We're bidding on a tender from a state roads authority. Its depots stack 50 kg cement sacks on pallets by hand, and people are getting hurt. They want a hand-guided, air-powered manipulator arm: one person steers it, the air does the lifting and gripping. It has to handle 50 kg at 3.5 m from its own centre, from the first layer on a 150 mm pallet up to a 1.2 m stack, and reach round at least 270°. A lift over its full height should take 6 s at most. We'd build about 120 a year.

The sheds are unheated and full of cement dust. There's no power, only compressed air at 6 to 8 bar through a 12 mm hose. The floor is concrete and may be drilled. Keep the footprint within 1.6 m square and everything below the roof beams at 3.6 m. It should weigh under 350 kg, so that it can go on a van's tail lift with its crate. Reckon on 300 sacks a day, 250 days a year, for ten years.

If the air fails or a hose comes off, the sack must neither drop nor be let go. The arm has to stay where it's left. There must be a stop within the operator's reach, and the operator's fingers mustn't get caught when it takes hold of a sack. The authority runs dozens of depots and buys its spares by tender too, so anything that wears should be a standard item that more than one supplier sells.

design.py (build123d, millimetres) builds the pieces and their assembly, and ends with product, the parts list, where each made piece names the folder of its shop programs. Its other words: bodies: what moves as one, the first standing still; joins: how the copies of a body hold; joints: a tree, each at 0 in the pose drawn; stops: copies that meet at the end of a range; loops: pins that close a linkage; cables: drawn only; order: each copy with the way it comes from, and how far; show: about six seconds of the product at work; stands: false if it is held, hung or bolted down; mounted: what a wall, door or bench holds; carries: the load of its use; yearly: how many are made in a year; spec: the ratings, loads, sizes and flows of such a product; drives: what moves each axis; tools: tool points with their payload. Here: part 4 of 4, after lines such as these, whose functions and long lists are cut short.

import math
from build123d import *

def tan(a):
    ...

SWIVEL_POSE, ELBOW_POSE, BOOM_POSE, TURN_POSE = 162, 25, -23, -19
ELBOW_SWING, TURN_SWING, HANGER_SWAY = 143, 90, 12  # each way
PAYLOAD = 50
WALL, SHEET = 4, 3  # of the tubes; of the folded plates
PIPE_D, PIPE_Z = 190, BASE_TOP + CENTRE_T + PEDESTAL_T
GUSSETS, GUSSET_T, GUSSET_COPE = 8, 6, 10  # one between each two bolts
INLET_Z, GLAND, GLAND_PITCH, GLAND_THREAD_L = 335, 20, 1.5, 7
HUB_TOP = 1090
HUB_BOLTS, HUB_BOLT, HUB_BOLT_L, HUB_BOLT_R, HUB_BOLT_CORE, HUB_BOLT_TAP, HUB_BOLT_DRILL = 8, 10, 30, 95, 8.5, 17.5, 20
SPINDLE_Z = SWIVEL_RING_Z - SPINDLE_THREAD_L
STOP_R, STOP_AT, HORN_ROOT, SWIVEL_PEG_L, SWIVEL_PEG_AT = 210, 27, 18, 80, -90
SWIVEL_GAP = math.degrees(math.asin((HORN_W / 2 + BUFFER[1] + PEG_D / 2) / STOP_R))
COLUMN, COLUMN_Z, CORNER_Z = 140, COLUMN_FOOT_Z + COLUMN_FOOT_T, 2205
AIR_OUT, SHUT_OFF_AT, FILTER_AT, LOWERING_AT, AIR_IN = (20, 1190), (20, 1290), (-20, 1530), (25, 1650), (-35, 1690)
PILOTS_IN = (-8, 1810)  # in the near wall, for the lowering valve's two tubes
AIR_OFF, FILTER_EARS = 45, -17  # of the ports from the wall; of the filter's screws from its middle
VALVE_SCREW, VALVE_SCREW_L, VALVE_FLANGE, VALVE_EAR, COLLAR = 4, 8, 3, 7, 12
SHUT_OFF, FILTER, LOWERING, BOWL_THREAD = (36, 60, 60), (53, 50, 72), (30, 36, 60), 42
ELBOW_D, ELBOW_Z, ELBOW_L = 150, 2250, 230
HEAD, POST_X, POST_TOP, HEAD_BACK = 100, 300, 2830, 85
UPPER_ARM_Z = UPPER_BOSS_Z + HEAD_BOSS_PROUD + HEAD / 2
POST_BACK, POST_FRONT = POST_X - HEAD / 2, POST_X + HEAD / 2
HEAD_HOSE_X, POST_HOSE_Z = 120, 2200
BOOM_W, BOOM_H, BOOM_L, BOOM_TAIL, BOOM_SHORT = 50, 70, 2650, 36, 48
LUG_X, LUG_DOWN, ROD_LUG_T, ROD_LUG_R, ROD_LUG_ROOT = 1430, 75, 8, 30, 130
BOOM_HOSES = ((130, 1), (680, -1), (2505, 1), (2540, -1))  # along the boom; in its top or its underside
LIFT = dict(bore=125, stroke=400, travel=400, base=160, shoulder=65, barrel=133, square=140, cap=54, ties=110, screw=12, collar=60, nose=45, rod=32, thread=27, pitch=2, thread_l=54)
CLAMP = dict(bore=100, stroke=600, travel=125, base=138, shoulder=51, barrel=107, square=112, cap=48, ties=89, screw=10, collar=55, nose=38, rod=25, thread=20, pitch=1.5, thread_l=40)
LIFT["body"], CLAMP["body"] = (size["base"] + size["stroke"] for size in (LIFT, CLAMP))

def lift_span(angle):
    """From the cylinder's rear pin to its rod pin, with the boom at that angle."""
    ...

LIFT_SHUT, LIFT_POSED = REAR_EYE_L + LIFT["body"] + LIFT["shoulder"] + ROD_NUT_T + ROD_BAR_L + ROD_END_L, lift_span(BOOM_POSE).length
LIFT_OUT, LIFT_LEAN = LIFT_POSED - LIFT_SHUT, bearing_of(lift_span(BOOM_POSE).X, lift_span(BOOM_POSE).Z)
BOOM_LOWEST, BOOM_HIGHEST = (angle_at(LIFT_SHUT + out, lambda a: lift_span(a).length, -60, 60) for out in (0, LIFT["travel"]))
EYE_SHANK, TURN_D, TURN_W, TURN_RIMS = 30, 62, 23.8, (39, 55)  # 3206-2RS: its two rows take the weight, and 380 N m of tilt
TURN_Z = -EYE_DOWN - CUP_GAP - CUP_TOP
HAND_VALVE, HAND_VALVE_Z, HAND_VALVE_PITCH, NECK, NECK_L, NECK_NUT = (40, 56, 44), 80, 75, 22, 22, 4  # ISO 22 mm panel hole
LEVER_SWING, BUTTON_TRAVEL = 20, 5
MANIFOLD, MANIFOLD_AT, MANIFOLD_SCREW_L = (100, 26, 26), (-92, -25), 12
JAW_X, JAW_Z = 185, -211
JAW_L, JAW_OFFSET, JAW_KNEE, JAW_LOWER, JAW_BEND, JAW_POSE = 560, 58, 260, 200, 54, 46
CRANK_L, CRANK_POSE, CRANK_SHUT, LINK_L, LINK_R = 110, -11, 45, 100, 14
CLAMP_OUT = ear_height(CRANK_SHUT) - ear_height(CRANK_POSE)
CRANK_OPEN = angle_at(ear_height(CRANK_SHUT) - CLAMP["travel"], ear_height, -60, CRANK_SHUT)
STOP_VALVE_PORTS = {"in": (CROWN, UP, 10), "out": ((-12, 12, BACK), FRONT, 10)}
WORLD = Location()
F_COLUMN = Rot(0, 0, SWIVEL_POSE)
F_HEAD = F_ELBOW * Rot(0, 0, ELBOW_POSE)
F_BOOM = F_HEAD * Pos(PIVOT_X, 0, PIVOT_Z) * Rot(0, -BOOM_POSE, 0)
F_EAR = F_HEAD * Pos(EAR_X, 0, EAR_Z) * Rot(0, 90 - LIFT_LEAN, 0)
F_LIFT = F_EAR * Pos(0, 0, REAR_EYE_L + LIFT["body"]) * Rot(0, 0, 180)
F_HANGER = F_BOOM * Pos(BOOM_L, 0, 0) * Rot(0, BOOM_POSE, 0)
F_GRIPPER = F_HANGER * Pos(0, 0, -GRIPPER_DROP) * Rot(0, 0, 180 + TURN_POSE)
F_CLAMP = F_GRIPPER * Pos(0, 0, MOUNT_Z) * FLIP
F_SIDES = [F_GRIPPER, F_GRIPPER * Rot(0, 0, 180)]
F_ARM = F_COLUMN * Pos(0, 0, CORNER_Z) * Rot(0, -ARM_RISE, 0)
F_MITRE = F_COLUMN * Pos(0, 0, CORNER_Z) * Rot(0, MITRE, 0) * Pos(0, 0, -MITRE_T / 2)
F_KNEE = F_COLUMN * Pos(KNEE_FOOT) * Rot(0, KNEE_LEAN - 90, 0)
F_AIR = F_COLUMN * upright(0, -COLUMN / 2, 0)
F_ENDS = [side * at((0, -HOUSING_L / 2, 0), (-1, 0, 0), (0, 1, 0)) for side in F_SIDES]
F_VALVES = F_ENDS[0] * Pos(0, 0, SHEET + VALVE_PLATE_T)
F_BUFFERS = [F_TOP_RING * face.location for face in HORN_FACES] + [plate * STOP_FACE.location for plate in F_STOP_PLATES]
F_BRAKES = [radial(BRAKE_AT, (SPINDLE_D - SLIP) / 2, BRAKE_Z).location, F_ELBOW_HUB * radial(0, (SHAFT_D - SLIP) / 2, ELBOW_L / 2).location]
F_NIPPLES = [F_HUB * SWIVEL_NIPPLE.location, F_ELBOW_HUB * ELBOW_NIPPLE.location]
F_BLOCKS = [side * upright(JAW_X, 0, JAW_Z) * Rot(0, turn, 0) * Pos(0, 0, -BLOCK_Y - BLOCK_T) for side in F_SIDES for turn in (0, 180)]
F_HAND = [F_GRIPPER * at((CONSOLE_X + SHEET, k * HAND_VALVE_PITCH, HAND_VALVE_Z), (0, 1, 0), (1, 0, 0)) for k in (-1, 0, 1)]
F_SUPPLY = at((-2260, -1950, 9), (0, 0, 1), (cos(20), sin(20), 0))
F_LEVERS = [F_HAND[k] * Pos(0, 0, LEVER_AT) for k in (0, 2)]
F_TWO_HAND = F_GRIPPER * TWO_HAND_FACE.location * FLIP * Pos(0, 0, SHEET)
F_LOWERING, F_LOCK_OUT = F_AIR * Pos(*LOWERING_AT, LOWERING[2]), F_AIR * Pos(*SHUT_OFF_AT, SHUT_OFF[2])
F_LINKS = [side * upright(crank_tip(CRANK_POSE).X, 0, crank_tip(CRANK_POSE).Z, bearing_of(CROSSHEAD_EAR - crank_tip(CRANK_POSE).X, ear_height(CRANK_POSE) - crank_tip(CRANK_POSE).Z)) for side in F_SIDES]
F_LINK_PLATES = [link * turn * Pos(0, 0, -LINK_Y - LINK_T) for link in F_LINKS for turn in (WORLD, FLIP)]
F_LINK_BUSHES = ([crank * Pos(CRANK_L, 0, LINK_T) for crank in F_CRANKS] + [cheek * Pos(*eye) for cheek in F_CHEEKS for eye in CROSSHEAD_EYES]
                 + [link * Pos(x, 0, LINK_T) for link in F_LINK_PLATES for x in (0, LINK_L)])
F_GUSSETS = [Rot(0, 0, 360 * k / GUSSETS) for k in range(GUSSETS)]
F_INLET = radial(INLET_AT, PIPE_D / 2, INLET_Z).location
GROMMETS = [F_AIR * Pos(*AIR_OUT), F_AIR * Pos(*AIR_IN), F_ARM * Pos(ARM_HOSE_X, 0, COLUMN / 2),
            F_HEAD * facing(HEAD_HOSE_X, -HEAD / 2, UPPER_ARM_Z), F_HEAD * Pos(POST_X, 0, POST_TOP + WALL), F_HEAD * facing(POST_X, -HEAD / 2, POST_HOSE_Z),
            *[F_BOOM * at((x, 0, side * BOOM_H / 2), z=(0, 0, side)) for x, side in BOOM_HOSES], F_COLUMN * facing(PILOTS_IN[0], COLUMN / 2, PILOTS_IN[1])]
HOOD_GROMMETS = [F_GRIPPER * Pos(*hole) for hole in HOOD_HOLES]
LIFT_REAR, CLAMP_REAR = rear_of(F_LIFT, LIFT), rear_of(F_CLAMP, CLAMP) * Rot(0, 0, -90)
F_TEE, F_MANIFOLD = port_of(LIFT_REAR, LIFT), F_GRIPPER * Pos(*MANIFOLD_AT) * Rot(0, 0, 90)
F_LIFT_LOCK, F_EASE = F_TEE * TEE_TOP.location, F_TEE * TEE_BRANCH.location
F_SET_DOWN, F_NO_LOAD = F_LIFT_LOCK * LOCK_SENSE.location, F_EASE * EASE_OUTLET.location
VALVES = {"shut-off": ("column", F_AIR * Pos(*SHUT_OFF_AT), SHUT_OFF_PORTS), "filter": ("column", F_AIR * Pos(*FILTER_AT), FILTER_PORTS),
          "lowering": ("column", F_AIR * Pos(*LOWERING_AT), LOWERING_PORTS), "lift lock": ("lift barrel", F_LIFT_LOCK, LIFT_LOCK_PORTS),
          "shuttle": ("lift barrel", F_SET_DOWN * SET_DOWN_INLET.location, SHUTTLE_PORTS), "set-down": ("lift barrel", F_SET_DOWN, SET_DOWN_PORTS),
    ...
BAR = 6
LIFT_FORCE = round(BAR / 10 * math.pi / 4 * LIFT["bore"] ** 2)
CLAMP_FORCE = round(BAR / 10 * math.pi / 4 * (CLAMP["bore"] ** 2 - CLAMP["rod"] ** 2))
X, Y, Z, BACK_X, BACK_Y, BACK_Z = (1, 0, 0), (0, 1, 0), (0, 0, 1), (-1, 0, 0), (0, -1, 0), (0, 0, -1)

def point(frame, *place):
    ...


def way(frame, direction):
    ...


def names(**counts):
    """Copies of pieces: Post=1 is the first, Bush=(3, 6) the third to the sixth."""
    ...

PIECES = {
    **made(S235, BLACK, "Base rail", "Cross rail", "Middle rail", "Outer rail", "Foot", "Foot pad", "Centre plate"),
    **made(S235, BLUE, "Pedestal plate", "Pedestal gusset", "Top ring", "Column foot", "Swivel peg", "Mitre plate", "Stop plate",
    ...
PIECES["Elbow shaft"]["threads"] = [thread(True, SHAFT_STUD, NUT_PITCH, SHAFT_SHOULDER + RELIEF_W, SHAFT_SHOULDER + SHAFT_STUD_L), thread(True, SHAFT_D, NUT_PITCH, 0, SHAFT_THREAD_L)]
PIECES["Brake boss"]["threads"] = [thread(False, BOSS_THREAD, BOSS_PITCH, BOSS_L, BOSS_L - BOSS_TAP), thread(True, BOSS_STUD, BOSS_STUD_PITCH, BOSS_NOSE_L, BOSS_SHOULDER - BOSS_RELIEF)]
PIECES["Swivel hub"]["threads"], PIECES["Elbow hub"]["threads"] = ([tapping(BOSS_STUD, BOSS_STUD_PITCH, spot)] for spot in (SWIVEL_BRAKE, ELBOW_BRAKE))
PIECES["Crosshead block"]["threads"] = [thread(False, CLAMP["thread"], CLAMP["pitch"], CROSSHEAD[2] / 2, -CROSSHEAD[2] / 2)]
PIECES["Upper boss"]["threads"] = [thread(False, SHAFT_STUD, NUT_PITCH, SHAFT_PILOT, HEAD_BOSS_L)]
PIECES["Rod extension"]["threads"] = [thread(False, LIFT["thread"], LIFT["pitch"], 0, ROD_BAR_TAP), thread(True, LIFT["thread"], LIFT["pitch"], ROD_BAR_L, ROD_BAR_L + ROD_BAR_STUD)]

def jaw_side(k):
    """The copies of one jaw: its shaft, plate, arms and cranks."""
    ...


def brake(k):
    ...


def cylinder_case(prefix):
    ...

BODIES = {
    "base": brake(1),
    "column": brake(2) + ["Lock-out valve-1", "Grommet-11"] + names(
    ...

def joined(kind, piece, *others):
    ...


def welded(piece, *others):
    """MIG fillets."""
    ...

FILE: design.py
# The pedestal's gussets have fillets of 4 mm throat on the plate, and of 3 mm leg on the pipe, which run round their tips without a stop.
# The column's seam on its foot and the short arm's on the elbow hub are fillets of 5 mm throat all round, started and stopped away from the corners.
JOINS = [
    *[join for k in (1, 3) for join in welded(f"Base rail-{k}", "Base rail-2", "Base rail-4", *names(Cross_rail=2))],
    *welded("Cross rail-1", *names(Middle_rail=2, Outer_rail=2)), *welded("Cross rail-2", *names(Middle_rail=2, Outer_rail=(3, 4))),
    *welded("Base rail-2", *names(Outer_rail=2), "Foot-1", "Foot-4"), *welded("Base rail-4", *names(Outer_rail=(3, 4), Foot=(2, 3))),
    *[[f"Foot-{k}", f"Foot pad-{k}", "weld"] for k in (1, 2, 3, 4)], *welded("Centre plate-1", *names(Middle_rail=2)),
    *welded("Pedestal pipe-1", *names(Pedestal_plate=1, Pedestal_gusset=GUSSETS, Top_ring=1)),
    *welded("Pedestal plate-1", *names(Pedestal_gusset=GUSSETS)),
    *joined("press", "Swivel hub-1", *names(Swivel_bearing_cup=2, Swivel_seal=2)),
    *welded("Column foot-1", *names(Spindle=1, Swivel_peg=1, Column=1)), *welded("Short arm-1", *names(Mitre_plate=1, Knee_side=2, Elbow_hub=1, Stop_plate=2)),
    *welded("Column-1", *names(Mitre_plate=1, Knee_side=2)), *welded("Knee strip-1", *names(Knee_side=2, Column=1, Short_arm=1)),
    *joined("press", "Elbow hub-1", *names(Elbow_bearing_cup=2, Elbow_seal=2)),
    *welded("Post-1", *names(Upper_arm=1, Lower_arm=1, Head_cap=(3, 3), Top_cap=1, Brace=1, Head_gusset=2, Pivot_cheek=2, Cylinder_ear=2)),
    *welded("Upper arm-1", *names(Upper_boss=1, Head_cap=1, Brace=1, Head_gusset=2)), *welded("Lower arm-1", "Lower boss-1", "Head cap-2"),
    *welded("Boom-1", *names(Boom_sleeve=1, Boom_cap=2, Rod_lug=2, Fork_cheek=2)), *joined("press", "Boom sleeve-1", *names(Boom_bush=2)),
    *joined("press", "Eye bolt-1", *names(Bush=2, Stop_dowel=1, Turn_bearing_inner_ring=1, Lock_pin=1)), *welded("Swivel cup-1", "Cup plate-1"),
    *joined("press", "Swivel cup-1", "Turn bearing outer ring-1"),
    *welded("Hood-1", *names(End_plate=2, Bulkhead=2, Console=1)), *welded("Cylinder plate-1", *names(Bulkhead=2)), *welded("Handle-1", *names(End_plate=2)),
    *welded("Stop bar-1", *names(Bulkhead=2)),
    *joined("press", "Handle-1", *names(Handle_plug=2)),
    *[[f"Bearing block-{k}", f"Jaw bearing ring-{k}", "press"] for k in (1, 2, 3, 4)], *[[f"Jaw shaft-{(k + 1) // 2}", f"Jaw bearing ball-{k}", "press"] for k in (1, 2, 3, 4)],
    *welded("Crosshead block-1", *names(Crosshead_cheek=2)),
    *[[plate, bush, "press"] for plate, bush in zip(names(Crank=4) + [plate for plate in names(Crosshead_cheek=2, Link=4) for _ in range(2)], names(Link_bush=16))],
    *[join for k in (1, 2) for join in welded(f"Jaw shaft-{k}", *jaw_side(k)[2:]) + welded(f"Jaw plate-{k}", *jaw_side(k)[2:4])],
]


def joint(name, kind, on, moves, frame, axis, ends=None, **more):
    return {"name": name, "type": kind, "on": on, "moves": moves, "at": point(frame, 0, 0, 0), "axis": way(frame, axis), **({"range": [round(e, 2) for e in ends]} if ends else {}), **more}


SWIVEL_ENDS = [round(STOP_AT + turn - SWIVEL_POSE - SWIVEL_PEG_AT, 2) for turn in (SWIVEL_GAP, 360 - SWIVEL_GAP)]
ELBOW_ENDS, TURN_ENDS = ([-swing - pose, swing - pose] for swing, pose in ((ELBOW_SWING, ELBOW_POSE), (TURN_SWING, TURN_POSE)))
JAWS_OPEN = round(CLAMP_OUT - CLAMP["travel"], 2)
SIDES = dict(zip(("rear", "front"), zip(F_SIDES, F_LINKS)))
JOINTS = [
    joint("swivel", "hinge", "base", "column", Pos(0, 0, HUB_TOP), Z, SWIVEL_ENDS, holds_by=["Drag puck-1", "Spindle-1"]),
    joint("elbow", "hinge", "column", "head", F_HEAD * Pos(0, 0, ELBOW_Z + ELBOW_L / 2), Z, ELBOW_ENDS, holds_by=["Drag puck-2", "Elbow shaft-1"]),
    joint("boom", "hinge", "head", "boom", F_BOOM, BACK_Y, (BOOM_LOWEST - BOOM_POSE, BOOM_HIGHEST - BOOM_POSE)),
    joint("cylinder swing", "hinge", "head", "lift barrel", F_EAR, BACK_Y),
    joint("lift", "slide", "lift barrel", "lift rod", F_LIFT, Z, (-LIFT_OUT, LIFT["travel"] - LIFT_OUT)),
    # The gripper hangs free: this range is the boom's with the sway of its use, and nothing stops it there
    joint("hanger", "hinge", "boom", "hanger", F_HANGER, Y, (BOOM_LOWEST - BOOM_POSE - HANGER_SWAY, BOOM_HIGHEST - BOOM_POSE + HANGER_SWAY), holds_by="load"),
    joint("turn", "hinge", "hanger", "gripper", F_HANGER * Pos(0, 0, TURN_Z - TURN_W / 2), Z, TURN_ENDS, holds_by="hand"),
    joint("grip", "slide", "gripper", "crosshead", F_CLAMP, BACK_Z, (JAWS_OPEN, CLAMP_OUT)),
    *[joint(f"{side} jaw", "hinge", "gripper", f"{side} jaw", frame * Pos(JAW_X, 0, JAW_Z), Y, (CRANK_OPEN - CRANK_POSE, CRANK_SHUT - CRANK_POSE)) for side, (frame, _) in SIDES.items()],
    *[joint(f"{side} links", "hinge", f"{side} jaw", f"{side} links", link, Z) for side, (_, link) in SIDES.items()],
    *[joint(name, "hinge", "gripper", name, lever, X, (-LEVER_SWING, LEVER_SWING), holds_by="hand") for name, lever in zip(("jaw lever", "lift lever"), F_LEVERS)],
    joint("lowering button", "slide", "column", "lowering button", F_LOWERING, BACK_Z, (0, BUTTON_TRAVEL), holds_by="hand"),
    joint("lock-out knob", "slide", "column", "lock-out knob", F_LOCK_OUT, BACK_Z, (0, BUTTON_TRAVEL), holds_by=["Lock-out valve-1", "Lock-out knob-1"]),
    joint("two-hand button", "slide", "gripper", "two-hand button", F_TWO_HAND, Z, (0, BUTTON_TRAVEL), holds_by="hand"),
    joint("stop button", "slide", "gripper", "stop button", F_HAND[1], Z, (0, BUTTON_TRAVEL), holds_by=["Stop valve-1", "Stop plunger-1"]),
]
LOOPS = [{"between": ["lift rod", "boom"], "at": point(F_BOOM, LUG_X, 0, -LUG_DOWN), "axis": way(F_BOOM, Y)},
         *[{"between": [f"{side} links", "crosshead"], "at": point(link, LINK_L, 0, 0), "axis": way(link, Z)} for side, (_, link) in SIDES.items()]]
STOPS = [{"joint": name, "at": end, "between": between} for name, ends, pairs in (
    ("swivel", SWIVEL_ENDS, (["Swivel peg-1", "Buffer-1"], ["Swivel peg-1", "Buffer-2"])),
    ("elbow", ELBOW_ENDS, (["Post-1", "Buffer-4"], ["Post-1", "Buffer-3"])),
    ("turn", TURN_ENDS, 2 * [["Stop dowel-1", "Swivel cup-1"]]),
    ("grip", [JAWS_OPEN], [["Crosshead block-1", "Jaw buffer-1"]])) for end, between in zip(ends, pairs)]


def put(what, frame=None, direction=Z, travel=0):
    step = {"put": [what] if isinstance(what, str) else what}
    return {**step, "from": way(frame, direction), "travel": travel} if frame else step


def put_by(what, *moves):
    """moves: (frame, direction, travel), from its place outward."""
    return {**put(what), "path": [[round(travel * v, 3) for v in way(frame, direction)] for frame, direction, travel in moves]}


def group(name, *steps):
    return {"group": name, "steps": list(steps)}


def both_sides(piece, frame, travel, first=1):
    """A pair that comes from +y and from -y."""
    return [put(f"{piece}-{first + k}", frame, direction, travel) for k, direction in enumerate((Y, BACK_Y))]


def both_ends(travel, *pieces):
    """Pairs that come from above and from below."""
    return [put([f"{piece}-{k}" for piece in pieces], WORLD, direction, travel) for k, direction in ((1, Z), (2, BACK_Z))]


def pinning(pin, kind, k, travel):
    return [put(pin, F_HEAD, Y, travel), *[put(f"{kind} {part}-{k}", F_HEAD, BACK_Y, 15) for part in ("shim pack", "circlip")]]


def bushing(*numbers):
    return [put(f"Link bush-{k}", F_LINK_BUSHES[k - 1], Z, 12) for k in numbers]


def braking(k):
    return [put(name, F_BRAKES[k - 1], Z, 80) for name in brake(k)[:-1]] + [put(brake(k)[-1], F_NIPPLES[k - 1], Z, 30)]


def buffers(*numbers):
    return [put(f"Buffer-{k}", F_BUFFERS[k - 1], Z, 15) for k in numbers]


def grommets(*numbers):
    return [put(f"Grommet-{k}", GROMMETS[k - 1], Z, 10) for k in numbers]


def jaw_group(k, side):
    shaft, plate, *arms_and_cranks = jaw_side(k)
    blocks = [group(f"block {n}", put(f"Bearing block-{n}"), put([f"Jaw bearing ring-{n}", f"Jaw bearing ball-{n}"], F_BLOCKS[n - 1], Z, 25)) for n in (2 * k - 1, 2 * k)]
    return [*blocks, group(f"jaw {k}", put(shaft), *both_sides("Crank", side, 230, 2 * k - 1), *both_sides("Jaw arm", side, 100, 2 * k - 1),
                           put(plate, side * Rot(0, JAW_POSE, 0), Z, 30), *bushing(2 * k - 1, 2 * k), put(f"@block {2 * k - 1}", side, Y, 30), put(f"@block {2 * k}", side, BACK_Y, 30))]


# Screws without a lock nut or lock washer, the buffers' studs, the brakes' bosses and the studs of elbow shaft and rod extension go in with medium threadlocker.
# Swivel hub and head go onto the column on the bench, where both nuts lie open to a hook spanner; the elbow shaft pushes a pilot tube out of its stack.
# The feet are shimmed until the column is plumb within 1 mm a metre; each brake screw is set one turn past touching.
# Each pin's shim pack is made up until it leaves 0.5 of end play, with its thickest ring against the circlip.
ORDER = [
    group("base", put(["Base rail-1", "Base rail-3"]), *[put(rails, WORLD, Z, 100) for rails in (["Base rail-2", "Base rail-4"], names(Cross_rail=2), names(Middle_rail=2, Outer_rail=4))],
          put(names(Foot=4), WORLD, BACK_Z, 20), put(names(Foot_pad=4), WORLD, BACK_Z, 20), put("Centre plate-1", WORLD, Z, 20)),
    group("pedestal", put("Pedestal pipe-1"), put("Top ring-1", WORLD, Z, 20), put("Pedestal plate-1", WORLD, BACK_Z, 20),
          *[put(f"Pedestal gusset-{k + 1}", turn, (1, 0, 1), 80) for k, turn in enumerate(F_GUSSETS)], put("Inlet gland-1", F_INLET, Z, 15)),
    group("column", put("Column foot-1"), put("Spindle-1", WORLD, BACK_Z, 40), put("Swivel peg-1", WORLD, BACK_Z, 30), put("Column-1", WORLD, Z, 20), put("Mitre plate-1", F_MITRE, Z, 20),
          put("Short arm-1", F_ARM, X, 100), put("Elbow hub-1", F_COLUMN, X, 150), *both_sides("Knee side", F_COLUMN, 20), put("Knee strip-1", F_KNEE, BACK_Z, 150),
          *both_sides("Stop plate", F_COLUMN, 20), *buffers(3, 4),
          *both_ends(50, "Elbow bearing cup", "Elbow bearing cone"), *both_ends(30, "Elbow seal"), *both_ends(30, "Elbow seal ring"), *grommets(1, 2, 3, 11)),
    group("swivel hub", put("Swivel hub-1"), *both_ends(60, "Swivel bearing cup", "Swivel bearing cone"), *both_ends(20, "Swivel seal")),
    group("head", put("Post-1"), put(["Upper arm-1", "Lower arm-1"], F_HEAD, BACK_X, 30), put("Upper boss-1", WORLD, Z, 110), put("Lower boss-1", WORLD, BACK_Z, 110),
          put(names(Head_cap=2), F_HEAD, BACK_X, 20), put("Head cap-3", WORLD, BACK_Z, 20), put("Top cap-1", WORLD, Z, 20), put("Brace-1", F_HEAD, (-1, 0, 1), 60),
          *both_sides("Head gusset", F_HEAD, 30), *both_sides("Pivot cheek", F_HEAD, 20), put(names(Cylinder_ear=2), F_HEAD, X, 20), *grommets(4, 5, 6)),
    group("mast", put("@column"), *[put(what, WORLD, BACK_Z, 240) for what in ("Shoulder ring-1", "@swivel hub")],
          *[put(name, WORLD, BACK_Z, 50) for name in names(Swivel_seal_ring=1, Swivel_tab_washer=1, Swivel_nut=1)],
          put("@head", F_HEAD, X, 200), *[put(name, WORLD, BACK_Z, travel) for name, travel in (("Elbow sleeve-1", 120), ("Elbow shaft-1", 500), ("Elbow tab washer-1", 25), ("Elbow nut-1", 25))],
          *braking(2)),
    group("boom", put("Boom-1"), put("Boom sleeve-1", F_BOOM, Y, 80), put("Boom cap-1", F_BOOM, BACK_X, 10), put("Boom cap-2", F_BOOM, X, 10), *both_sides("Rod lug", F_BOOM, 20),
          *both_sides("Fork cheek", F_BOOM, 20), *both_sides("Boom bush", F_BOOM, 35), *grommets(7, 8, 9, 10)),
    group("lift cylinder", put(cylinder_case("Lift") + ["Lift piston rod-1"]), put("Rear eye-1", F_LIFT, BACK_Z, 20), put(names(Rear_eye_screw=4), F_LIFT, BACK_Z, 40),
          put("Lift rod nut-1", F_LIFT, Z, 60), put("Rod extension-1", F_LIFT, Z, 50), put(["Rod end-1", "Rod end ball-1"], F_LIFT, Z, 50), put(["Port tee-1", "Exhaust throttle-1"], F_LIFT, Y, 20),
          *[put(f"{name} valve-1", frame, Z, 15) for name, frame in (("Ease", F_EASE), ("No-load", F_NO_LOAD), ("Lift lock", F_LIFT_LOCK), ("Set-down", F_SET_DOWN), ("Shuttle", VALVES["shuttle"][1]))]),
    group("eye", put("Eye bolt-1"), *both_sides("Bush", F_HANGER, 25), put("Stop dowel-1", WORLD, BACK_Z, 20)),
    group("swivel", put("Swivel cup-1"), put("Cup plate-1", WORLD, BACK_Z, 20), put(names(Turn_bearing_outer_ring=1, Turn_bearing_inner_ring=1), WORLD, BACK_Z, 70),
          put("Cup circlip-1", WORLD, BACK_Z, 40), put("@eye", WORLD, Z, 70), put("Castle nut-1", WORLD, BACK_Z, 50), put("Lock pin-1", F_HANGER, X, 70)),
    group("valve plate", put("Valve plate-1"), put("Delay valve-1", F_VALVES, Z, 20), put(names(Valve_screw=(7, 8)), F_VALVES, Z, 20)),
    group("crosshead", put("Crosshead block-1"), *both_sides("Crosshead cheek", F_GRIPPER, 20), *bushing(5, 6, 7, 8)),
    *[group(f"link {k}", put(f"Link-{k}"), *bushing(2 * k + 7, 2 * k + 8)) for k in (1, 2, 3, 4)],
    *jaw_group(1, F_SIDES[0]), *jaw_group(2, F_SIDES[1]),
    group("gripper", put("Cylinder plate-1"), *both_sides("Bulkhead", F_GRIPPER, 20), put("Stop bar-1", WORLD, BACK_Z, 20), put("Hood-1", WORLD, Z, 30),
          put("End plate-1", F_ENDS[0], BACK_Z, 50), put("End plate-2", F_ENDS[1], BACK_Z, 50),
          put("Console-1", F_GRIPPER, (-1, 0, 1), 40), put("Handle-1", F_GRIPPER, BACK_X, 220), put(names(Handle_plug=2), F_GRIPPER, X, 20), put(names(Hood_grommet=3), WORLD, Z, 10),
          put_by("@valve plate", (F_ENDS[0], Z, 40), (WORLD, BACK_Z, 200)), put(names(Plate_bolt=2), F_ENDS[0], BACK_Z, 20),
          put(["Jaw valve-1", "Jaw lever-1"], F_GRIPPER, X, 50), put(["Stop valve-1", "Stop plunger-1"], F_GRIPPER, X, 50), put(["Lift valve-1", "Lift lever-1"], F_GRIPPER, X, 50),
          put(names(Panel_nut=3), F_GRIPPER, BACK_X, 50), put(names(Lever_knob=2, Stop_button=1), F_GRIPPER, BACK_X, 15),
          put_by(["Two-hand valve-1", "Two-hand button-1"], (F_TWO_HAND, Z, 42), (F_GRIPPER, BACK_Y, 40), (WORLD, BACK_Z, 260)), put("Panel nut-4", F_TWO_HAND, BACK_Z, 40),
          put("Manifold-1", WORLD, Z, 20), put(names(Manifold_screw=2), WORLD, Z, 20), put(names(Manifold_nut=2), WORLD, BACK_Z, 20), put("Lift throttle-1", WORLD, Z, 15),
          put(cylinder_case("Jaw") + ["Jaw piston rod-1"], WORLD, Z, 260), put(names(Cylinder_screw=(5, 8)), WORLD, BACK_Z, 30),
          put("Jaw lock valve-1", F_CLAMP, Y, 20), put("Jaw lock valve-2", CLAMP_REAR, Y, 20), put_by("Jaw rod nut-1", (WORLD, BACK_Z, 42), (F_GRIPPER, X, 100)),
          put_by("@crosshead", (WORLD, BACK_Z, 32), (F_GRIPPER, X, 400)), put_by("Jaw buffer-1", (WORLD, Z, 12), (F_GRIPPER, X, 100)),
          *[put(f"@jaw {k + 1}", side, (1, 0, 0.1), 150) for k, side in enumerate(F_SIDES)], *[put(names(**{piece: 8}), WORLD, BACK_Z, 30) for piece in ("Block washer", "Block lock washer", "Block bolt")],
          *[put(f"@link {k + 1}", link, BACK_Z, 20) for k, link in enumerate(F_LINK_PLATES)],
          *[put(names(**{piece: (2 * k + 1, 2 * k + 2)}), side, direction, travel) for k, side in enumerate(F_SIDES)
            for piece, direction, travel in (("Link pin", BACK_Y, 95), ("Link shim pack", Y, 15), ("Link circlip", Y, 15))],
          put("@swivel", WORLD, Z, 20), put(names(Cylinder_screw=4), WORLD, Z, 30)),
    put("@base"), put("@pedestal", WORLD, Z, 50),
    *[put(names(**{piece: half}), WORLD, Z, 40) for piece in ("Pedestal washer", "Pedestal lock washer", "Pedestal bolt") for half in ((1, 4), (5, 8))],
    put("@mast", WORLD, Z, 230), *[put(screw, WORLD, Z, 60) for screw in names(Hub_screw=HUB_BOLTS)], *buffers(1, 2), *braking(1),
    put(["Lock-out valve-1", "Lock-out knob-1"], F_AIR, Z, 20), put(["Filter regulator-1", "Filter bowl-1"], F_AIR, Z, 20), put(["Lowering valve-1", "Lowering button-1"], F_AIR, Z, 20),
    put(names(Valve_screw=6), F_AIR, Z, 130), put("Gauge-1", F_AIR, Z, 20),
    put("@boom", F_HEAD, X, 100), *pinning("Boom pin-1", "Boom", 1, 140),
    put("@lift cylinder", WORLD, BACK_Z, 120), *pinning("Cylinder pin-1", "Cylinder", 1, 110), put(names(Rod_spacer=2), F_BOOM, BACK_Z, 60), *pinning("Rod pin-1", "Boom", 2, 90),
    put("@gripper", F_HEAD, X, 100), *pinning("Hanger pin-1", "Hanger", 1, 90),
    put(names(Coupling_socket=1, Coupling_plug=1), F_GRIPPER, BACK_Y, 20), put(names(Tube_union=2, Supply_plug=1), WORLD, Z, 20),
]


def via(body, frame, *corners):
    return [(body, Vector(point(frame, *corner))) for corner in corners]


def port(valve, name, lead):
    """From the bottom of a push-in port to a corner so far in front of it."""
    body, place, ports = VALVES[valve]
    foot, direction, _ = ports[name]
    return via(body, place, *[Vector(foot) + Vector(direction) * out for out in (COLLAR / 2, COLLAR, COLLAR + lead)])


def hose(d, finish, start, *between, end):
    """A tube that rounds each of its corners as widely as their spacing allows."""
    bodies, corners = zip(*start, *[corner for run in between for corner in run], *end[::-1])
    legs = [b - a for a, b in zip(corners, corners[1:])]
    turns = [0] + [tan(a.get_angle(b) / 2) for a, b in zip(legs, legs[1:])] + [0]
    radii = [leg.length / max(a + b, 1e-9) for leg, a, b in zip(legs, turns, turns[1:])]
    through = [(bodies[0], corners[0], legs[0])]
    for k in range(1, len(legs)):
        before, after = legs[k - 1].normalized(), legs[k].normalized()
        reach = turns[k] * min(radii[k - 1], radii[k]) * (turns[k] > 1e-3)
        crown = corners[k] + (after - before) * (reach / 2 / (1 + 1 / math.hypot(1, turns[k])))
        for place, direction in ((corners[k] - before * reach, before), (crown, before + after), (corners[k] + after * reach, after)):
            if (place - through[-1][1]).length > d / 2:
                through.append((bodies[k], place, direction))
    through.append((bodies[-1], corners[-1], legs[-1]))
    return {"d": d, "finish": finish, "through": [[body, [round(v, 2) for v in place], [round(v, 4) for v in direction.normalized()]] for body, place, direction in through]}


def inside(*corners):
    return via("gripper", F_GRIPPER, *corners)


def hood_hole(k, x, y, above, below):
    """Down through a hole in the hood, at (x, y) from its middle."""
    return via("gripper", HOOD_GROMMETS[k], (x, y, above), (x, y, 0), (x, y, -below))


def boom_hole(k, x, y, slant, outside, deep):
    """Into the boom at (x, y) from a hole's middle: at a slant towards its tip (1) or its root (-1), or square (0)."""
    along, side = BOOM_HOSES[k]
    return via("boom", F_BOOM, *[(along + x - slant * out * tan(35), y, side * (BOOM_H / 2 - WALL / 2 + out)) for out in (outside, 0, -deep)])


def beside(run, off):
    """A tube that lies so far beside the middle of a bundle at its start, and follows it round every corner."""
    legs, moved = [(b - a).normalized() for (_, a), (_, b) in zip(run, run[1:])], []
    for (body, corner), before, after in zip(run, legs[:1] + legs, legs + legs[-1:]):
        lean = off.dot(after) / (1 + before.dot(after))
        moved.append((body, corner + off - before * lean))
        off = off - (before + after) * lean
    return moved


def up_the_column(off):
    """From the column's middle into the head's post; off: how far this tube lies beside the main line."""
    middle = (via("column", F_COLUMN, (0, 0, CORNER_Z - 200), (0, 0, CORNER_Z)) + via("column", GROMMETS[2], (-22, 0, -50), (0, 0, 0), (30, 0, 66))
              + via("column", F_COLUMN, (150, -100, 2420), (250, -230, 2380))
              + via("head", F_HEAD, (10, -270, 2420), *[(x, y, UPPER_ARM_Z) for x, y in ((HEAD_HOSE_X, -170), (HEAD_HOSE_X, -HEAD / 2), (HEAD_HOSE_X, 0), (POST_BACK, 0), (POST_X, 0))]))
    return beside(middle, Vector(way(F_COLUMN, Y)) * off)


def to_the_post(k):
    """One of the lowering valve's two tubes: round the column's back, up inside it, and out of the post's side."""
    up, off = ((-4, -8.5), (4, 8.5))[k]
    x, z = PILOTS_IN
    return (via("column", F_COLUMN, *[(a, b, c + up) for a, b, c in (*PILOT_LOOP, (x, COLUMN / 2 + 50, z), (x, COLUMN / 2, z), (x, off, z))]) + up_the_column(off)
            + via("head", F_HEAD, *[(POST_X + up, y, POST_HOSE_Z) for y in (0, -HEAD / 2, -HEAD / 2 - 35)]))


def to_the_cylinder(k):
    """One of the four tubes that loop from the gripper into the boom, and out of it to the lift cylinder."""
    x, y, deep = BUNDLE[k]
    loop = beside(boom_hole(1, 0, 0, 0, 70, 0)[1::-1] + via("lift barrel", F_HEAD, *CYLINDER_LOOP), Vector(way(F_BOOM, (-x, y, 0))))
    return inside(*[(a - 3 * x, b - 3 * y, c) for a, b, c in BACK_LOOP]) + boom_hole(3, x, y, 0, 130, deep) + boom_hole(1, -x, y, 0, 0, deep)[2:] + loop


# Air is the only supply: 6 to 8 bar from the site's main, regulated to 6, about 900 l/min at the peak. There are no wires.
# Main line, 12 and 10: plug, gland, lock-out valve, filter-regulator; then inside column, head and boom to the stop valve, and from it to the manifold.
# Every lever, button and pilot is fed from the manifold, so either red knob, on the gripper or on the column, vents them all.
#   Then, as when the levers are let go, the main fails or a tube parts, a check valve in each of the cylinders' four ports traps the air.
# Up, 10: manifold, lift throttle, lift lever, back through the boom, lift lock, rear cap. It also frees the exhaust throttle on the rod side.
#   Otherwise that side only draws air in: if a sack is lost, the boom rises against it by 350 to 380 at the tip, and stands.
# Down, 6: the lift lever, or the column's lowering button for a gripper that stands out of reach; shuttle, set-down valve, the lift lock's pilot.
#   The air leaves by the throttle inside the lock, ahead of any tube. Both throttles are set to 80 mm/s of the rod with a sack.
#   The set-down valve feels the cylinder behind its lock, and ends the venting at 2.1 bar, so a gripper that rests on something stays nearly balanced.
#   The empty gripper needs 2.1 bar at the bottom and 2.7 at the top, a hanging sack 3.6 to 4.6; the last 300 go down with up to 55 N on the handle.
# Jaws, 8: manifold, two-hand button, jaw lever, so they move only while both hands are on the controls.
#   "shut" goes through the front lock to the rod side and frees the rear lock; "open" goes through the rear lock and frees the front one.
#   The front lock's flow control lets out little more than the travel sweeps, so the long rod side stays charged, and each stroke takes 0.7 s.
#   The sack is let go from just above the layer. 0.2 s after "open", as it begins to slide, the delay valve opens the ease valve,
#   and the no-load valve blows the lift cylinder down to 2.4 bar: with the delay set within 0.05 s, the gripper stays within about 60 on stacks up to 1300.
# Before work on it: boom down, lock-out valve shut (it vents every line, as the gauge shows), the three lock valves bled.
# Where a line branches at a valve ("on", "free", "ask"), the tee is drawn as a second port
YELLOW, RED, DARK = "#d9cf7a plastic", "#c8303c plastic", "black plastic"
FLOOR = [(-2020, -1820), (-1710, -1870), (-1360, -1640), (-1020, -1530), (-1000, -1400), (-890, -1230), (-470, -1220), (-30, -1030), (-300, -1030), (-400, -880), (-260, -730)]
COIL = [(-150, -10, 895), (-240, -20, 820), (-265, -50, 735), (-205, -118, 675), (-45, -130, 700), (88, -78, 720), (145, 0, 732), (82, 92, 700), (-135, 122, 680),
        (-272, 45, 620), (-272, -65, 540), (-150, -138, 460), (0, -148, 425), (105, -112, 505), (82, -80, 640), (0, -72, 770), (-85, -90, 845), (-115, -135, 765), (-100, -120, 600)]
BACK_LOOP = [(-60, 200, 240), (30, 340, 440), (110, 240, 610)]
PILOT_LOOP = [(-120, -110, 1735), (-125, 105, 1745)]
CYLINDER_LOOP = [(925, -50, 2345), (760, -130, 2280), (690, -300, 2240), (850, -360, 2205), (890, -170, 2190), (800, -150, 2190)]
BUNDLE = [(0, -6, 36), (6.5, 3.5, 36), (0, 7.5, 28), (-6.5, 3.5, 20)]  # each tube's place in a grommet, and its depth in the boom
HOSES = [
    hose(12, YELLOW, via("base", F_SUPPLY, (0, 0, 40), (0, 0, 51), (0, 0, 110)), via("base", WORLD, *[(x, y, 6) for x, y in FLOOR], (-170, -830, 170), (-70, -740, 290), (55, -520, 335), (40, -310, 340)),
         via("base", F_INLET, (0, 0, 100), (0, 0, 0), (0, 0, -PIPE_D / 2)), via("base", WORLD, (0, 0, INLET_Z + 150), (0, 0, SPINDLE_Z - 30)), via("column", F_COLUMN, (0, 0, HUB_TOP - 40)),
         via("column", GROMMETS[0], (0, 0, -COLUMN / 2), (0, 0, 0)), end=port("shut-off", "in", SHUT_OFF_AT[1] - SHUT_OFF[1] / 2 - COLLAR - AIR_OUT[1])),
    hose(12, DARK, port("shut-off", "out", 20), end=port("filter", "in", 20)),
    hose(10, DARK, port("filter", "out", 25), via("column", F_AIR * Pos(*AIR_IN), (0, 0, AIR_OFF), (0, 0, 0), (0, 0, -COLUMN / 2)), up_the_column(0),
         via("head", GROMMETS[4], (0, 0, 0), (0, 0, 20), (-40, 0, 145)), end=port("head union", "in", 68)),
    hose(10, DARK, port("head union", "out", 30), boom_hole(0, 0, 0, 1, 35, 15), boom_hole(2, 0, 0, -1, 0, 15)[:0:-1], end=port("union", "in", 45)),
    hose(10, RED, port("union", "out", 70), inside(*COIL), end=port("coupling", "in", 60)),
    hose(10, DARK, port("coupling", "out", 55), end=port("stop", "in", 75)),
    hose(10, RED, port("stop", "out", 10)[:2], end=port("manifold", "in", HAND_VALVE_Z + STOP_VALVE_PORTS["out"][0][1] - MANIFOLD[2] - COLLAR)),
    hose(10, RED, port("throttle", "out", 110), end=port("lever", "in", 56)),
    hose(10, RED, port("lever", "up", 50), to_the_cylinder(0), end=port("lift lock", "in", 110)),
    hose(6, DARK, port("lift lock", "on", 80), via("lift barrel", F_TEE, (220, -30, 12)), end=port("exhaust", "pilot", 150)),
    hose(6, RED, port("lever", "down", 45), to_the_cylinder(3), end=port("shuttle", "a", 110)),
    hose(6, DARK, port("set-down", "out", 30), end=port("lift lock", "pilot", 26)),
    hose(6, RED, port("manifold", "back", 160), inside((-100, 40, 235)), to_the_cylinder(2), via("lift barrel", F_HEAD, (720, -160, 2175), (620, -270, 2190), (490, -245, 2205), (390, -125, 2200)), to_the_post(0)[::-1], end=port("lowering", "in", 50)),
    hose(6, DARK, port("lowering", "out", 58), to_the_post(1), via("lift barrel", F_HEAD, (395, -110, 2215), (470, -225, 2262), (640, -260, 2240)), end=port("shuttle", "b", 110)),
    hose(8, RED, port("manifold", "jaws", 30), inside((-68, -5, 60)), hood_hole(2, 0, -5, 60, 40), end=port("two-hand", "in", 80)),
    hose(8, RED, port("two-hand", "out", 80), hood_hole(2, 0, 5, 115, 40)[::-1], inside((-68, 0, 115), (-70, -60, 110)), end=port("jaws", "in", 50)),
    hose(8, RED, port("jaws", "shut", 34), hood_hole(0, 0, 0, 70, 62), inside((-100, -105, -80)), end=port("front lock", "in", 60)),
    hose(6, RED, port("jaws", "free", 40), inside((-85, -30, 200), (-83, -5, 420)), end=port("rear lock", "pilot", 80)),
    hose(8, RED, port("jaws", "open", 30), inside((-115, -110, 150), (-100, -45, 260), (-99, -12, 430)), end=port("rear lock", "in", 80)),
    hose(6, RED, port("jaws", "ask", 40), hood_hole(1, -4, -3, 130, 40), end=port("delay", "in", 40)),
    hose(6, DARK, port("delay", "on", 50), inside((-70, -83, -100)), end=port("front lock", "pilot", 47)),
    hose(6, RED, port("delay", "out", 40), hood_hole(1, 4, 3, 60, 40)[::-1], inside((-75, -120, 190), (-120, 20, 215)), to_the_cylinder(1), end=port("ease", "pilot", 70)),
]

def lifting(angle):
    """The boom at that angle, with the gripper hanging plumb."""
    return {"lift": round(lift_span(angle).length - LIFT_POSED, 1), "hanger": angle - BOOM_POSE}


SHOW = [{"move": {**lifting(-30), "swivel": 0, "elbow": 0, "lift lever": -LEVER_SWING}, "seconds": 0.9},
        {"move": {"lift lever": 0, "two-hand button": BUTTON_TRAVEL, "jaw lever": -LEVER_SWING, "grip": round(CLAMP_OUT, 1)}, "seconds": 0.7},
        {"move": {**lifting(-4), "two-hand button": 0, "jaw lever": 0, "lift lever": LEVER_SWING}, "seconds": 1.6},
        {"move": {"swivel": 45, "elbow": 35, "turn": 60, "lift lever": 0}, "seconds": 1.8}, {"move": {**lifting(-16), "lift lever": -LEVER_SWING}, "seconds": 1},
        {"move": {"lift lever": 0, "two-hand button": BUTTON_TRAVEL, "jaw lever": LEVER_SWING, "grip": 0}, "seconds": 0.7}]

product = {
    "name": "Pneumatic sack palletising manipulator", "yearly": 120,
    "pieces": PIECES, "bodies": BODIES, "joins": JOINS, "joints": JOINTS, "loops": LOOPS, "stops": STOPS,
    # Rated at 6 bar, peak at 8. Each "brake" is the lock valve in the cylinder's port, which traps the air
    "drives": [{"joint": "lift", "by": ["Lift barrel-1", "Lift piston rod-1"], "rated": LIFT_FORCE, "peak": round(LIFT_FORCE * 8 / BAR), "speed": 80, "brake": True},
               {"joint": "grip", "by": ["Jaw barrel-1", "Jaw piston rod-1"], "rated": CLAMP_FORCE, "peak": round(CLAMP_FORCE * 8 / BAR), "speed": 180, "brake": True}],
    "tools": [{"on": "Hood-1", "at": point(F_GRIPPER, 0, 0, JAW_Z - 200), "payload_kg": PAYLOAD}],
    "cables": HOSES, "order": ORDER, "show": SHOW,
    "stands": False, "mounted": names(Foot_pad=4),
    "carries": [{"on": names(Jaw_plate=2), "newtons": round(9.81 * PAYLOAD)}],
    "spec": {"grams": 265000},
}
